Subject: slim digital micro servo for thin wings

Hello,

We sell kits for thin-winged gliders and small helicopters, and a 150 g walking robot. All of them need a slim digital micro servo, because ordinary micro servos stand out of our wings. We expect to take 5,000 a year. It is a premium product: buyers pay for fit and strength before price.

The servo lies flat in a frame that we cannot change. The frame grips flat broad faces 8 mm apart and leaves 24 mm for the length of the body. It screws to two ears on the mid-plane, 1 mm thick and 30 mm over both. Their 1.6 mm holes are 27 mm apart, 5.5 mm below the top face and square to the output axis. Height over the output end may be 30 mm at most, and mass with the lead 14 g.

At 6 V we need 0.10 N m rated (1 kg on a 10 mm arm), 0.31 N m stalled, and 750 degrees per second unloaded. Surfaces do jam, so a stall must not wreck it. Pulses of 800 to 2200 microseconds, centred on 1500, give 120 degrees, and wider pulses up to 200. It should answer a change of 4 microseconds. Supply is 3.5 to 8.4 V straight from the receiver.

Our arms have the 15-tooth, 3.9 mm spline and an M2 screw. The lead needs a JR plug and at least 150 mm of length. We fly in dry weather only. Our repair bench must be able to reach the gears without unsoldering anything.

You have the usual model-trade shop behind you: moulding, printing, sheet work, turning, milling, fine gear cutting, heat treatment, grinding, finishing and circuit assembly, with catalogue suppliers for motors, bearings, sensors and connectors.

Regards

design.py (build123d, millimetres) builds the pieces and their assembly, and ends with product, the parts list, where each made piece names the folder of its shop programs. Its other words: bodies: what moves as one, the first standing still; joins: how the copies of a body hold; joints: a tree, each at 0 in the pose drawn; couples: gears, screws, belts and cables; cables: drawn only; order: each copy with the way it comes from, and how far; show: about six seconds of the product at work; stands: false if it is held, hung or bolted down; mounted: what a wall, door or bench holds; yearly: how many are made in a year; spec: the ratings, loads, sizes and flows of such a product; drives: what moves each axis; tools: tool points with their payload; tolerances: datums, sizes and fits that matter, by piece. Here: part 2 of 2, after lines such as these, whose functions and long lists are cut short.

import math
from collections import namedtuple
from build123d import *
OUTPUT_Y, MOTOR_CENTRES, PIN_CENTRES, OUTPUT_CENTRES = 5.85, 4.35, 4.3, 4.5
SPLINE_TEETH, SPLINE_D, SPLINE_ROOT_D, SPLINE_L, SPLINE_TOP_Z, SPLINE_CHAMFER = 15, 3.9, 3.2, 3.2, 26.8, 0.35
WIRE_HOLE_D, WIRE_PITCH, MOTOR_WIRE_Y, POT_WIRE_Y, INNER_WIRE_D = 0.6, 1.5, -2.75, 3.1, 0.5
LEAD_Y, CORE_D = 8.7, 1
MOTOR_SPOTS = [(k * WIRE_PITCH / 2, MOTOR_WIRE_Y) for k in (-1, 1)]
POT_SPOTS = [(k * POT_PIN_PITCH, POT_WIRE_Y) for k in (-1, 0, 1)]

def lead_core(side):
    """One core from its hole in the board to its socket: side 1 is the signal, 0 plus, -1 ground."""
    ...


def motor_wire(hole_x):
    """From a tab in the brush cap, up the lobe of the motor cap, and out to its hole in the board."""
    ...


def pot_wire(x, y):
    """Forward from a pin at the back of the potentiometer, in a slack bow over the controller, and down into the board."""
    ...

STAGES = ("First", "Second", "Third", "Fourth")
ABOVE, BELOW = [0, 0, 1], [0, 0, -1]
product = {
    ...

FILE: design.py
    # Rail VBAT: 3.5 to 8.4 V from the receiver, 2.5 A at most in the motor's pulses; red and brown cores to J1.2 and J1.3.
    # Rail +3V3: from regulator U2, 50 mA at most, for controller U1, current amplifier U3 and the potentiometer.
    # Pulse: yellow core to J1.1, through R1 to a timer input of U1.
    # Motor: MOSFET bridge Q1 to Q4 (3.6 A) on VBAT, by the red and blue leads in the lobe of the cap.
    # Limits: U1 reads VBAT through R7 and R8 and holds the motor's mean voltage to 6 V, so speed and stall torque are the same on a 2S pack.
    # It reads the motor's current on shunt R6 through U3 (1 V for 1 A). Its comparator ends each pulse at 2.5 A. From pulse to pulse it holds the mean to 1.44 A, which is 1.7 mN m,
    # and after 0.3 s of a stall it holds the 0.47 A of the rated torque (0.8 W). From the potentiometer it holds the arm to 750 degrees a second.
    # Potentiometer: +3V3, wiper to an analogue input of U1, and ground, by three slack wires.
    # It has no brake, fan or stop button: taking the supply away stops it.
    "cables": [
        *[{"d": CORE_D, "finish": colour, "through": lead_core(side)} for side, colour in ((1, "#f5c011 plastic"), (0, "#e8432c plastic"), (-1, "#55302e plastic"))],
        *[{"d": INNER_WIRE_D, "finish": colour, "through": motor_wire(x)} for (x, _), colour in zip(MOTOR_SPOTS, ("red plastic", "blue plastic"))],
        *[{"d": INNER_WIRE_D, "finish": colour, "through": pot_wire(x, y)} for (x, y), colour in zip(POT_SPOTS, ("red plastic", "white plastic", "black plastic"))],
    ],
    "order": [
        {"put": ["Middle case-1"]},
        {"put": ["Lower bearing outer-1", "Lower bearing inner-1"], "from": BELOW, "travel": 7},
        {"put": ["Gear pin-1", "Gear pin-2"], "from": ABOVE, "travel": 7},
        {"group": "motor", "steps": [{"put": ["Motor-1", "Motor rotor-1"]}, {"put": ["Motor pinion-1"], "from": ABOVE, "travel": 4}]},
        {"put": ["@motor"], "from": BELOW, "travel": 10},
        {"put": ["Shim-1", "Shim-2"], "from": ABOVE, "travel": 10},
        # Teeth and pins are greased, and each gear is turned into mesh as it drops
        *[step for stage in STAGES for step in (
            {"group": f"{stage.lower()} gear", "steps": [{"put": [f"{stage} pinion-1"]}, {"put": [f"{stage} wheel-1"], "from": BELOW, "travel": 3}]},
            {"put": [f"@{stage.lower()} gear"], "from": ABOVE, "travel": 10})],
        {"put": ["Output shaft-1"], "from": ABOVE, "travel": 15},
        {"group": "cover", "steps": [{"put": ["Top case-1"]}, {"put": ["Upper bearing outer-1", "Upper bearing inner-1"], "from": BELOW, "travel": 10}]},
        {"put": ["@cover"], "from": ABOVE, "travel": 14},
        # The potentiometer comes with its wires on and its rotor at mid-travel, to which the flat is turned; it centres itself before its glue sets
        {"put": ["Potentiometer-1", "Potentiometer rotor-1"], "from": BELOW, "travel": 12},
        {"put": ["Board pad-1"], "from": BELOW, "travel": 10},
        # The lead, threaded through grommet and bottom case, and the motor's leads are soldered on the board's top while it lies on the bench;
        # the potentiometer's wires are soldered on its underside while it hangs clear, and only then is it stuck to the pad
        {"put": ["Control board-1"], "from": BELOW, "travel": 10},
        {"group": "base", "steps": [{"put": ["Bottom case-1"]}, {"put": ["Insulating film-1", "Cap film-1"], "from": ABOVE, "travel": 10}]},
        {"put": ["@base"], "from": BELOW, "travel": 12},
        {"put": ["Grommet-1"], "from": BELOW, "travel": 6},
        {"put": [f"Case screw-{k}" for k in (1, 2, 3, 4)], "from": ABOVE, "travel": 21},
        {"put": ["Plug housing-1", "Socket contact-1", "Socket contact-2", "Socket contact-3"], "from": ABOVE, "travel": 30},
    ],
    "show": [{"move": {"output": 60}, "seconds": 0.8}, {"move": {"output": -60}, "seconds": 1.2}, {"move": {"output": 0}, "seconds": 0.8},
             {"move": {"output": 100}, "seconds": 1}, {"move": {"output": -100}, "seconds": 1.6}, {"move": {"output": 0}, "seconds": 1}],
    "stands": False,
    "mounted": ["Top case-1"],  # screwed to the model by its two lugs
    "spec": {"grams": 11, "volts": 6, "watts": 7.2, "loads": [  # stalled at 6 V, against a push rod on a 10 mm arm
        {"joint": "output", "newton_metres": 0.31}, {"on": "Output shaft-1", "newtons": 31, "way": [0, 1, 0], "at": [0, OUTPUT_Y, SPLINE_TOP_Z]}]},
}
